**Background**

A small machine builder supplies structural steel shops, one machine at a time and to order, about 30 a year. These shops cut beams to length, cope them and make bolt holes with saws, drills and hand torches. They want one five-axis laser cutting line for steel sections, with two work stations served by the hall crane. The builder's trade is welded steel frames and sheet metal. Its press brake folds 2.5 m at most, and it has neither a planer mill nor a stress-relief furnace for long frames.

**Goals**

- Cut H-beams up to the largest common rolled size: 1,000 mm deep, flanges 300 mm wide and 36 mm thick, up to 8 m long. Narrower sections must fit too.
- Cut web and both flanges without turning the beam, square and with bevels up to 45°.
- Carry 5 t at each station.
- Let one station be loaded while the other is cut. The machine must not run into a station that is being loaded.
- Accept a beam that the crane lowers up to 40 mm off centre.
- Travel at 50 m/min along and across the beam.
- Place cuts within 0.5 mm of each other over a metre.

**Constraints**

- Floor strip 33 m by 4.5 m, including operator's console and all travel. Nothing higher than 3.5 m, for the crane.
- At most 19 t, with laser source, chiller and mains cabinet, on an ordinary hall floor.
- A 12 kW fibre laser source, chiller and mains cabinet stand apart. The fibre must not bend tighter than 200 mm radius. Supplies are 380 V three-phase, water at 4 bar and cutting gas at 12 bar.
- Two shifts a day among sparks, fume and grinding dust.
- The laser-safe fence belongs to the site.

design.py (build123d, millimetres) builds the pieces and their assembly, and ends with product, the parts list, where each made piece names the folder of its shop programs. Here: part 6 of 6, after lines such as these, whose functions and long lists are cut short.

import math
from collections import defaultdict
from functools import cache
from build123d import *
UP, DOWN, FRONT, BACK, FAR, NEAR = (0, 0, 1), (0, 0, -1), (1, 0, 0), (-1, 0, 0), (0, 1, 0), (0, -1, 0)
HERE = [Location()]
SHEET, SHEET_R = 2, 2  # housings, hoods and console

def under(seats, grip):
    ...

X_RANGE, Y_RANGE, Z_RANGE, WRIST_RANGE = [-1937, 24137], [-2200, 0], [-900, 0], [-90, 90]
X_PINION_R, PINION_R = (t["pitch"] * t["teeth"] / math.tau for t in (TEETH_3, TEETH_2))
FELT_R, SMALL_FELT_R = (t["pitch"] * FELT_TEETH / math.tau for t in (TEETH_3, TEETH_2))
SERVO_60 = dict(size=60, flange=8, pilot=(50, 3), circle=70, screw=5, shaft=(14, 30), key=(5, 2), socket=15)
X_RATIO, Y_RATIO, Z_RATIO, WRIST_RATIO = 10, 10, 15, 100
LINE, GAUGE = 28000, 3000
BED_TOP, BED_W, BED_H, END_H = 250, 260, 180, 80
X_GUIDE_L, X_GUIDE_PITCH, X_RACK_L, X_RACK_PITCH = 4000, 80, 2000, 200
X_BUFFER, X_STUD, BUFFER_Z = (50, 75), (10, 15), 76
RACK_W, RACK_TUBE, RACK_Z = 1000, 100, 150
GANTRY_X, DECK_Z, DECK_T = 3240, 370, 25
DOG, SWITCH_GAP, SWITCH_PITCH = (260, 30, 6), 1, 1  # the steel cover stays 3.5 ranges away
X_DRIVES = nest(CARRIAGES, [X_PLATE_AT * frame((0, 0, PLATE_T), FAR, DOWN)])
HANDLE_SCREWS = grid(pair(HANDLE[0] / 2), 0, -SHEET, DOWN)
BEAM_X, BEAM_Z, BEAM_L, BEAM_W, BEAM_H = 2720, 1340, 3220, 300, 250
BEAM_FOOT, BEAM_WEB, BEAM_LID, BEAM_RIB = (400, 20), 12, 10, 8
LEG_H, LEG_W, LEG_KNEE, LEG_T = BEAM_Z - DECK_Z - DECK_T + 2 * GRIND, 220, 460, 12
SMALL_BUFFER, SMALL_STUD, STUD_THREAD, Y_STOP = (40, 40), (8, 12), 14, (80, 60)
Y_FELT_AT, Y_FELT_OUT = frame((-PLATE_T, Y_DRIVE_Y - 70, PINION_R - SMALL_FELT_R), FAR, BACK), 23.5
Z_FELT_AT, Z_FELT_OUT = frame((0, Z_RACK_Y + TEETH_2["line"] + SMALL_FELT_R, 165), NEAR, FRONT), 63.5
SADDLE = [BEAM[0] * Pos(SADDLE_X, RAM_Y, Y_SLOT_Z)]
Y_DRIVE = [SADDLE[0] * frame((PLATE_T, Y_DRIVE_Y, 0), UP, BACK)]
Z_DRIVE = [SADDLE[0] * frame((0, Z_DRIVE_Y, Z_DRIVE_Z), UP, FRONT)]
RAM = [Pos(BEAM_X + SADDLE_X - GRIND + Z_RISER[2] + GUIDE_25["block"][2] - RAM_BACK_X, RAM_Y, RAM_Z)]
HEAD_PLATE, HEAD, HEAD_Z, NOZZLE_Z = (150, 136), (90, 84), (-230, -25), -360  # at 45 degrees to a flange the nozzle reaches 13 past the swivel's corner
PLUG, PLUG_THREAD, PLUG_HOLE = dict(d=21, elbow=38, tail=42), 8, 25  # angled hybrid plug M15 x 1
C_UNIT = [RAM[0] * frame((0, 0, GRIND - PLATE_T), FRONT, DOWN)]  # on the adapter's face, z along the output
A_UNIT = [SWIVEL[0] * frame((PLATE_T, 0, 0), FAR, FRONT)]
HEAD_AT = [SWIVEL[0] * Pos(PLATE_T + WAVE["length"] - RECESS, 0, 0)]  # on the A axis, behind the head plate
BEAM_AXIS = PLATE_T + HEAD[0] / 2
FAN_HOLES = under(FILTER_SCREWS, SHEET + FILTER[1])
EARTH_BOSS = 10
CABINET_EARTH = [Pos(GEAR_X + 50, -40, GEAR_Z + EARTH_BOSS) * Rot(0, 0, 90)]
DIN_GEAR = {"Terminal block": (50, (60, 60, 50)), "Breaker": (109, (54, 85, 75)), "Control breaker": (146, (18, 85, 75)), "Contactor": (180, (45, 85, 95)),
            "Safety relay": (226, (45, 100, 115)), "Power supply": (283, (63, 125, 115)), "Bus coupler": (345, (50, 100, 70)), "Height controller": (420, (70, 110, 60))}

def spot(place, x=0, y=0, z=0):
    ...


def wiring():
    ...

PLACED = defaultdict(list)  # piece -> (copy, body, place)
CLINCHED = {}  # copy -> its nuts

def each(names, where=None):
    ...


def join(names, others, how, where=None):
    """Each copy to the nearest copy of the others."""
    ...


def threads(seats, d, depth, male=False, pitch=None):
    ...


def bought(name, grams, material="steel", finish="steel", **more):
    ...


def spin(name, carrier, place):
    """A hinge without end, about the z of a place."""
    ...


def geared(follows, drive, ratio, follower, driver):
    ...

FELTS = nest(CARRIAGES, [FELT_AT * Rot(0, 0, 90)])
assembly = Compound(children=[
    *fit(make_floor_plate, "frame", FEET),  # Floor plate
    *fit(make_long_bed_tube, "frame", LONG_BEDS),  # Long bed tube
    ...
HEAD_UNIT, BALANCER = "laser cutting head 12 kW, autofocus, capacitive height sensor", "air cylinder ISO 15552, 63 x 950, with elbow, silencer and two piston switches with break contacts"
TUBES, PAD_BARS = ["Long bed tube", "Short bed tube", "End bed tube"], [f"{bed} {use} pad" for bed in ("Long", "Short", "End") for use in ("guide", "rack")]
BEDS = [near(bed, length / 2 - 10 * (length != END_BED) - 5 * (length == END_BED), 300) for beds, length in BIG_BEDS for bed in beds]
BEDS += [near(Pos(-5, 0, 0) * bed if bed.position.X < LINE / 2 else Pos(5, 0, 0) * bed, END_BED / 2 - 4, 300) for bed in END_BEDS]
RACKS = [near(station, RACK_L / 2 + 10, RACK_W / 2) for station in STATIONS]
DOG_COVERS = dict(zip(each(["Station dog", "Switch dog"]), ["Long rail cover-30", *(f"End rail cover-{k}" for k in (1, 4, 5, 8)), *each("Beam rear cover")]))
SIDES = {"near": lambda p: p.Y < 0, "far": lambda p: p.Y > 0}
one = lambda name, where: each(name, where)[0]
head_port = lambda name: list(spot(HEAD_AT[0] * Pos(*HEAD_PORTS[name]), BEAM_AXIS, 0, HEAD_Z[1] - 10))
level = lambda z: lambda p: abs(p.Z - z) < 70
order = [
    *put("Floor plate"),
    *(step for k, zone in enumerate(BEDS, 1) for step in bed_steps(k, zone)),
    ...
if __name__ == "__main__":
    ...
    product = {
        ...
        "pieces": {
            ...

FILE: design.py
            "Ceramic ring": bought(HEAD_UNIT, 22, "ceramic", "white ceramic"), "Nozzle": bought(HEAD_UNIT, 40, "copper", "copper"),
            "Fibre plug": bought("QBH plug of the 12 kW delivery fibre, water cooled, with its clamp ring", 450, "stainless steel", "stainless steel"),
            "X buffer": bought("polyurethane buffer 50 x 75, M10 stud", 140, "rubber", "black rubber", threads=threads(HERE, *X_STUD, male=True)),
            "Small buffer": bought("polyurethane buffer 40 x 40, M8 stud", 55, "rubber", "black rubber", threads=threads(HERE, *SMALL_STUD, male=True)),
            "Levelling foot": bought("levelling foot M20, pad 90", 700, finish="blackened steel", threads=threads([Pos(0, 0, RACK_Z - RACK_TUBE / 2 - 10)], 20, 72, male=True)),
            "Tall levelling foot": bought("levelling foot M20, pad 90, long stem", 880, finish="blackened steel", threads=threads([Pos(0, 0, BED_TOP - END_H - 10)], 20, 142, male=True)),
            "Console grommet": bought("rubber grommet 32 x 26", 3.5, "rubber", "black rubber"),
            "Window tape": bought("double-sided acrylic foam tape, 0.5 thick", 10, "foam", "grey rubber"),
            "Earth lug": bought("earth ring lug M6, toothed as a lock washer, 6 mm2", 4.5, "copper", "tin"),
            "Servo plug": bought("angled hybrid plug M15 x 1, keyed, 400 V 14 A", 60, "zinc", "nickel", threads=threads(HERE, SERVO_60["socket"], PLUG_THREAD, pitch=1)),
            "Handle": bought("bow handle 120, M5", 50, "aluminium", "aluminium", threads=threads(under(HANDLE_SCREWS, SHEET), 5, 12)),
            "Conduit clamp": bought("clamp with strain relief for a corrugated conduit 36", 45, "PA6", "black plastic"),
            "Cable clip": bought("P-clip 9", 4, finish="zinc steel"),
            "Carrier end": bought("end bracket with strain relief for a cable chain 60 high", 120, "PA6", "black plastic"),
            "X carrier end": bought("end bracket with strain relief for a gliding cable chain 60 high, 105 wide", 190, "PA6", "black plastic"),
            "Limit switch": bought("inductive safety switch M12 x 1, 24 V, two channels, 2 mm range, flush", 30, "brass", "nickel", threads=threads([Pos(0, 0, 50)], 12, 50, male=True, pitch=SWITCH_PITCH)),
            "Stop button": bought("emergency stop mushroom head, 22 mm, latching", 40, "plastic", "red plastic", threads=threads(HERE, 22, 16, male=True, pitch=1)),
            "Stop contacts": bought("switch block for a stop button, two break contacts, 24 V 2 A", 35, "plastic", "black plastic", threads=threads(under(HERE, SHEET), 22, 18, pitch=1)),
            **{name: bought(f"{use}, 22 mm", 40, "plastic", f"{colour} plastic", threads=threads(HERE, 22, 16, male=True, pitch=1))
               for name, use, colour in (("Key switch", "key selector head", "black"), ("Reset button", "push button head", "blue"), ("Emission lamp", "beacon lens", "orange"))},
            "Contact block": bought("contact and LED block for a 22 mm head, 24 V", 35, "plastic", "black plastic", threads=threads(under(HERE, SHEET), 22, 18, pitch=1)),
            "Cabinet": bought("steel enclosure 1000 x 400 x 400, IP54, on feet, cut to order", 25000, finish="grey paint", threads=threads(CABINET_EARTH, 6, EARTH_BOSS)),
            "Cabinet lid": bought("enclosure lid 1000 x 400 with foamed-in gasket and earthing claws", 6400, finish="grey paint"),
            "Cable entry": bought("split cable entry frame for 25 cables, IP54, with strain relief", 300, "PA6", "black plastic"),
            "Filter hood": bought("louvred filter hood 140, IP54", 110, "plastic", "grey plastic"), "Filter mat": bought("filter mat G4, 126 round", 6, "felt", "white felt"),
            "X servo drive": bought("servo drive 3 kW 380 V, 12 A, 36 A peak, EtherCAT, brake resistor, safe torque off", 3200, "plastic", "dark grey plastic"),
            "Slide servo drive": bought("servo drive 1.5 kW 380 V, 5.4 A, 16 A peak, EtherCAT, brake resistor, safe torque off", 1500, "plastic", "dark grey plastic"),
            "Wrist servo drive": bought("servo drive 400 W 220 V, 2.8 A, 10 A peak, EtherCAT, brake resistor, safe torque off", 900, "plastic", "dark grey plastic"),
            "Mounting rail": bought("top-hat rail 35 x 7.5", 160, finish="zinc steel"),
            "Terminal block": bought("terminal block, five poles with earth, 6 mm2", 130, "plastic", "grey plastic"),
            "Breaker": bought("circuit breaker, three poles, C25", 340, "plastic", "white plastic"),
            "Control breaker": bought("circuit breaker, one pole, C10", 115, "plastic", "white plastic"),
            "Contactor": bought("contactor, four poles, 25 A, 24 V coil", 400, "plastic", "dark grey plastic"),
            "Safety relay": bought("programmable safety relay, 16 inputs, 24 V, with contacts that open at once and 0.5 s late", 300, "plastic", "yellow plastic"),
            "Power supply": bought("power supply 24 V 10 A", 900, "aluminium", "aluminium"),
            "Bus coupler": bought("EtherCAT input and output module, 24 V", 220, "plastic", "grey plastic"),
            "Height controller": bought("capacitive height controller, 24 V", 380, "plastic", "black plastic"),
            "Oil pump": bought("oil pump 24 V 20 W with 2 l tank and level switch", 2600, "plastic", "white plastic"),
            "Oil distributor": bought("piston distributor for oil, ten outlets", 180, "aluminium", "aluminium"),
            "Valve block": bought("proportional gas valve 24 V with precision air regulator, relieving 600 l/min, and pressure switches", 1300, "aluminium", "aluminium"),
            "Fan": bought("fan 24 V 5 W, 120 x 38", 250, "plastic", "black plastic", threads=threads(FAN_HOLES, 5, 12)),
            "Feed box": bought("connection box with mains socket 380 V 32 A, lockable isolator, C6 breaker, earth bar, sockets for the laser's interlock and bus, and bulkhead couplings", 2600, "steel", "grey paint"),
            "Panel computer": bought("panel computer 19 inch, 220 V 60 W, with five-axis control", 6500, "aluminium", "black glass"),
            "Keyboard": bought("panel keyboard, USB", 600, "steel", "stainless steel"),
            "Workpiece": {"bought": "H-beam 1000 x 350, 8700 long", "material": "steel", "finish": "#77797b paint", "prop": True},
        },
        "bodies": {body: [copy for copies in PLACED.values() for copy, own, _ in copies if own == body] for body in dict.fromkeys(own for copies in PLACED.values() for _, own, _ in copies)},
        "joins": [
            # MAG fillet welds on the frames, TIG and spot welds on sheet; the shop has no furnace, so the frames are stress relieved by vibration before they are ground
            *(seam for zone in BEDS for seam in join([*PAD_BARS, "Bed cap", "End cap", "Foot rib", "Leg block"], TUBES, "weld", zone)),
            *join("Foot rib", "Foot plate", "weld"),
            *(seam for zone in RACKS for side in SIDES.values() for seam in join(["Rack tube cap", "Leg block"], "Rack side tube", "weld", lambda p: zone(p) and side(p))),
            *(seam for zone in RACKS for side in SIDES.values() for seam in join("Rack cross tube", "Rack side tube", "weld", lambda p: zone(p) and (side(p) or not p.Y))),
            *([*each("Rack side tube", lambda p: zone(p) and side(p)), "weld"] for zone in RACKS for side in SIDES.values()),
            *([dog, cover, "weld"] for dog, cover in DOG_COVERS.items()), *join(["Chain pad", "Glide bar"], "Floor trough", "weld"),
            *join("Mesh lug", "Deck", "weld", "gantry"),
            *(seam for plate in ("Leg base", "Leg top") for seam in join(["Leg cheek", "Leg outer wall", "Leg inner wall"], plate, "weld")),
            *(seam for wall in ("Leg outer wall", "Leg inner wall") for seam in join("Leg cheek", wall, "weld")),
            *join(["Beam web", "Beam rib"], "Beam bottom", "weld"), *join("Beam web", "Beam top", "weld"), *([rib, web, "weld"] for rib in each("Beam rib") for web in each("Beam web")),
            ["Y guide pad-1", "Beam top-1", "weld"], ["Y guide pad-2", "Beam web-2", "weld"], ["Y rack pad-1", "Beam web-2", "weld"],
            *([post, "Beam top-1", "weld"] for post in each("Cover post", lambda p: p.Z == BEAM_Z + BEAM_H)),
            *([post, "Beam web-2", "weld"] for post in each("Cover post", lambda p: p.X == BEAM_X + BEAM_W / 2)),
            *join("Cover post", "Beam rib", "weld", lambda p: abs(p.Y) > BEAM_L / 2 - BEAM_RIB),
            *join(["Saddle top", "Saddle rib", "Cylinder shelf", "Mesh lug"], "Saddle plate", "weld", "saddle"), *join(["Saddle rib", "Chain post"], "Saddle top", "weld"), *join("Saddle rib", "Chain post", "weld"),
            *join(["Ram box", "Ram foot"], "Ram back", "weld"), *join("Ram box", "Ram foot", "weld"), *join("Chain lug", "Ram cap", "weld"),
            *join("Lid ledge", "Outer panel", "weld"), *join("Console back", "Console base", "weld"),
            # Motor shafts are keyed, and gripped by the slit clamp hub that comes with each reducer; its screw is reached through a side hole in the reducer or the wrist adapter
            *(seam for axis in "XYZ" for seam in join(f"{axis} pinion", f"{axis} reducer output", "press") + join(f"{axis} rotor", f"{axis} reducer input", "clamp")),
            *(seam for axis in "CA" for seam in join(f"{axis} rotor", f"{axis} wave generator", "clamp")),
            *join("Dowel", "Deck", "press", level(DECK_Z)), *([dowel, one("Leg top", side), "press"] for side in SIDES.values() for dowel in each("Dowel", lambda p: side(p) and p.Z > LEG_H)),
            *join("Bed dowel", "Bed cap", "press"), *join("Riser dowel", "Saddle plate", "press"),
            *(seam for body, host in (("ram", "Ram foot"), ("swivel", "Swivel housing"), ("head", "Head plate")) for seam in join("Wrist dowel", host, "press", body)),
            *join("X guide strip", "X guide", "glue"), *join("Y guide strip", "Y guide", "glue"), *join("Fibre plug", "Cutting head", "clamp"),
            *join("Standoff", "Gear plate", "press"), *join(list(DIN_GEAR), "Mounting rail", "snap"),
            *([tape, one(f"{post} corner post", side), "glue"] for side in SIDES.values() for tape, post in zip(each("Window tape", side), ("Left", "Right"))),
            *([pane, tape, "glue"] for pane, tape in zip(each("Window"), each("Window tape"))),
            *([nut, host, "press"] for host, nuts in CLINCHED.items() for nut in nuts),
            *(["Workpiece-1", f"Toothed plate-{k}", "rests"] for k in (25, 33, 34)),
        ],
        # These pairs are set true and screwed down at the trial assembly, and their dowel holes reamed through both
        "tolerances": {"together": [["Deck", "Leg base"], ["Leg top", "Beam bottom"], ["Saddle plate", "Z riser"], ["Ram foot", "Wrist adapter"], ["Swivel housing", "Wrist adapter"]]},
        # The ranges of X, Y and Z run from buffer to buffer. The controller keeps inside the limit switches, and keeps the head clear of the work and the housings
        # In the top 400 of Z it also limits how far the head's tail leans back toward the saddle, which would pinch the conduit
        # The encoders keep their count without power. Each X motor is zeroed on its own limit switch, which squares the gantry; C and A with a straightedge along the milled sides of adapter, housing and head plate
        "joints": [
            {"name": "X", "type": "slide", "on": "frame", "moves": "gantry", "at": [BEAM_X, 0, DECK_Z], "axis": FRONT, "range": X_RANGE},
            {"name": "Y", "type": "slide", "on": "gantry", "moves": "saddle", "at": list(SADDLE[0].position), "axis": FAR, "range": Y_RANGE},
            {"name": "Z", "type": "slide", "on": "saddle", "moves": "ram", "at": list(RAM[0].position), "axis": UP, "range": Z_RANGE},
            {"name": "C", "type": "hinge", "on": "ram", "moves": "swivel", "at": list(C_UNIT[0].position), "axis": UP, "range": WRIST_RANGE},
            {"name": "A", "type": "hinge", "on": "swivel", "moves": "head", "at": list(A_UNIT[0].position), "axis": FRONT, "range": WRIST_RANGE},
            *(spin(f"{side} X {part}", "gantry", at) for side, at in zip(SIDES, X_DRIVES) for part in ("pinion", "rotor")),
            *(spin(f"{side} felt wheel", "gantry", at) for side, at in zip(SIDES, FELTS)),
            *(spin(f"{axis} {part}", "saddle", at) for axis, at in (("Y", Y_DRIVE[0]), ("Z", Z_DRIVE[0])) for part in ("pinion", "rotor")),
            spin("Y felt wheel", "saddle", SADDLE[0] * Y_FELT_AT), spin("Z felt wheel", "saddle", SADDLE[0] * Z_FELT_AT),
            spin("C rotor", "ram", C_UNIT[0]), spin("A rotor", "swivel", A_UNIT[0]),
        ],
        "stops": [
            {"joint": "X", "at": X_RANGE[0], "between": ["X striker-1", "X buffer-1"]}, {"joint": "X", "at": X_RANGE[1], "between": ["X striker-2", "X buffer-2"]},
            {"joint": "Y", "at": Y_RANGE[1], "between": ["Y striker-2", "Small buffer-1"]}, {"joint": "Y", "at": Y_RANGE[0], "between": ["Y striker-1", "Small buffer-2"]},
            {"joint": "Z", "at": Z_RANGE[0], "between": ["Ram cap-1", "Small buffer-3"]}, {"joint": "Z", "at": Z_RANGE[1], "between": ["Ram foot-1", "Small buffer-4"]},
        ],
        "couples": [
            *(couple for k, side in enumerate(SIDES, 1) for rack in [each("X rack", SIDES[side])[GANTRY_X // X_RACK_L]] for couple in (
                geared(f"{side} X pinion", "X", -math.degrees(1 / X_PINION_R), f"X pinion-{k}", rack),
                geared(f"{side} felt wheel", "X", math.degrees(1 / FELT_R), f"Felt wheel-{k}", rack),
                geared(f"{side} X rotor", f"{side} X pinion", X_RATIO, f"X reducer input-{k}", f"X reducer output-{k}"))),
            geared("Y pinion", "Y", -math.degrees(1 / PINION_R), "Y pinion-1", "Y rack-2"),
            geared("Y rotor", "Y pinion", Y_RATIO, "Y reducer input-1", "Y reducer output-1"),
            geared("Z pinion", "Z", -math.degrees(1 / PINION_R), "Z pinion-1", "Z rack-1"),
            geared("Z rotor", "Z pinion", Z_RATIO, "Z reducer input-1", "Z reducer output-1"),
            geared("Y felt wheel", "Y", -math.degrees(1 / SMALL_FELT_R), "Y felt wheel-1", "Y rack-2"),
            geared("Z felt wheel", "Z", -math.degrees(1 / SMALL_FELT_R), "Z felt wheel-1", "Z rack-1"),
            geared("C rotor", "C", WRIST_RATIO, "C wave generator-1", "C flexspline-1"),
            geared("A rotor", "A", -WRIST_RATIO, "A wave generator-1", "A flexspline-1"),
        ],
        # Motor torque x ratio x efficiency / pinion radius; the wrist is limited by its reducers. Top speed of X, Y and Z is 2080, 2500 and 2250 rpm of the motors' 3000
        # The balance cylinder carries the ram's 1.25 kN at 4.5 bar; the Z drive and its brake hold it without air too
        "drives": [
            *({"joint": "X", "by": [f"X servo-{k}", f"X rotor-{k}"], "rated": 3550, "peak": 10000, "speed": 833} for k in (1, 2)),
            {"joint": "Y", "by": ["Y servo-1", "Y rotor-1"], "rated": 1400, "peak": 4200, "speed": 833},
            {"joint": "Z", "by": ["Z servo-1", "Z rotor-1"], "rated": 3150, "peak": 9400, "speed": 500, "brake": True},
            {"joint": "C", "by": ["C servo-1", "C rotor-1"], "rated": 87, "peak": 200, "speed": 180},
            {"joint": "A", "by": ["A servo-1", "A rotor-1"], "rated": 87, "peak": 200, "speed": 180, "brake": True},
        ],
        "tools": [{"on": "Nozzle-1", "at": list(spot(HEAD_AT[0], BEAM_AXIS, 0, NOZZLE_Z)), "payload_kg": 0}],
        # 380 V, three phases, 25 A: feed box, 13 mm mains cable (5 x 4 mm2) in the X carrier, terminal block, C25 breaker, contactor, X drives, slide drives
        # 220 V, phase to neutral: C10 control breaker to the power supply (1.3 A) and, through the contactor's fourth pole, both wrist drives (2 A each)
        # 220 V to the panel computer (0.3 A): from the C6 breaker in the feed box
        # 24 V, 10 A: power supply to safety relay, bus coupler, height controller and J1 of the interface board (fused there at 3.15 A)
        # X servos, 36 A peak: one X servo drive each, 14 mm hybrid cable (4 x 2.5 mm2 and encoder); the near one crosses in the beam trough
        # Y and Z servos, 16 A peak: slide servo drives, 12 mm hybrid cables (4 x 1.5 mm2, brake pair, encoder) in the Y carrier
        # C and A servos, 10 A peak: wrist servo drives, 9 mm hybrid cables (4 x 0.75 mm2, brake pair, encoder) in the Y and Z carriers
        # Z brake (0.9 A) and A brake (0.3 A): relays K1 and K2, J3 and J4, then the brake pairs; their coils are fed by the safety relay through J2
        # Both X limit switches and the station switch: safety relay, which reports them through J5; Y switch: J6; both Z piston switches, in series: J7; all passed on through J8 to the bus coupler
        # Cabinet fans (0.2 A each): J9 and J10
        # Oil pump and gas valve: bus coupler outputs; height sensor and focus motor: height controller, 9 mm cable to the head
        # Three stop buttons in series, two channels: the safety relay opens the laser's interlock (7 mm cable to the feed box's socket) and has the drives brake, in 0.3 s; after 0.5 s it drops their torque, the contactor and both brakes
        # An X limit switch does the same, and so does the station switch unless the operator has released the other station with the reset button
        # Key switch, reset button and emission lamp: further cores of the stop cable; the relay re-arms only with the key on and the button pressed
        # Earth: in the mains cable, each hybrid cable and the head's cable; by wires of its own to the cabinet, both decks, the saddle, the ram, the console and both racks
        # The sheets of housings and console are earthed through their screws, whose seats are left bare
        # EtherCAT: panel computer, feed box (with a branch to the laser source, for gate and power), X carrier, bus coupler, six drives and height controller
        "cables": wiring(),
        "order": order,
        "show": [
            {"move": {"X": 15200, "Y": -1100}, "seconds": 2},
            {"move": {"Z": -340}, "seconds": 0.5},
            {"move": {"Y": -850}, "seconds": 0.4},
            {"move": {"X": 15500, "Y": -1300}, "seconds": 0.5},
            {"move": {"Z": -50}, "seconds": 0.3},
            {"move": {"Y": -1965, "A": 90}, "seconds": 0.8},
            {"move": {"Z": -885}, "seconds": 0.6},
            {"move": {"X": 15700, "C": -45}, "seconds": 0.5},
            {"move": {"Y": -1735}, "seconds": 0.3},
            {"move": {"Z": -570}, "seconds": 0.4},
        ],
        "carries": [{"on": each("Toothed plate", RACKS[0]), "newtons": 49000}],
        "stands": False,
        # Floor anchors are set on site and not drawn; the levelling feet only stand on the floor, by the weight on them
        "mounted": each(["Floor plate", "Levelling foot", "Tall levelling foot", "Floor trough", "Feed box", "Console base"]),
        "spec": {"size": [LINE, None, None], "grams": 17000000, "volts": 380, "flows": [
            {"of": "water", "bar": 4, "in": head_port("water in"), "out": head_port("water out"), "bore": 5},
            {"of": "air", "bar": 12, "in": head_port("gas"), "out": list(spot(HEAD_AT[0], BEAM_AXIS, 0, NOZZLE_Z + 15)), "bore": 1.5},
        ]},
    }
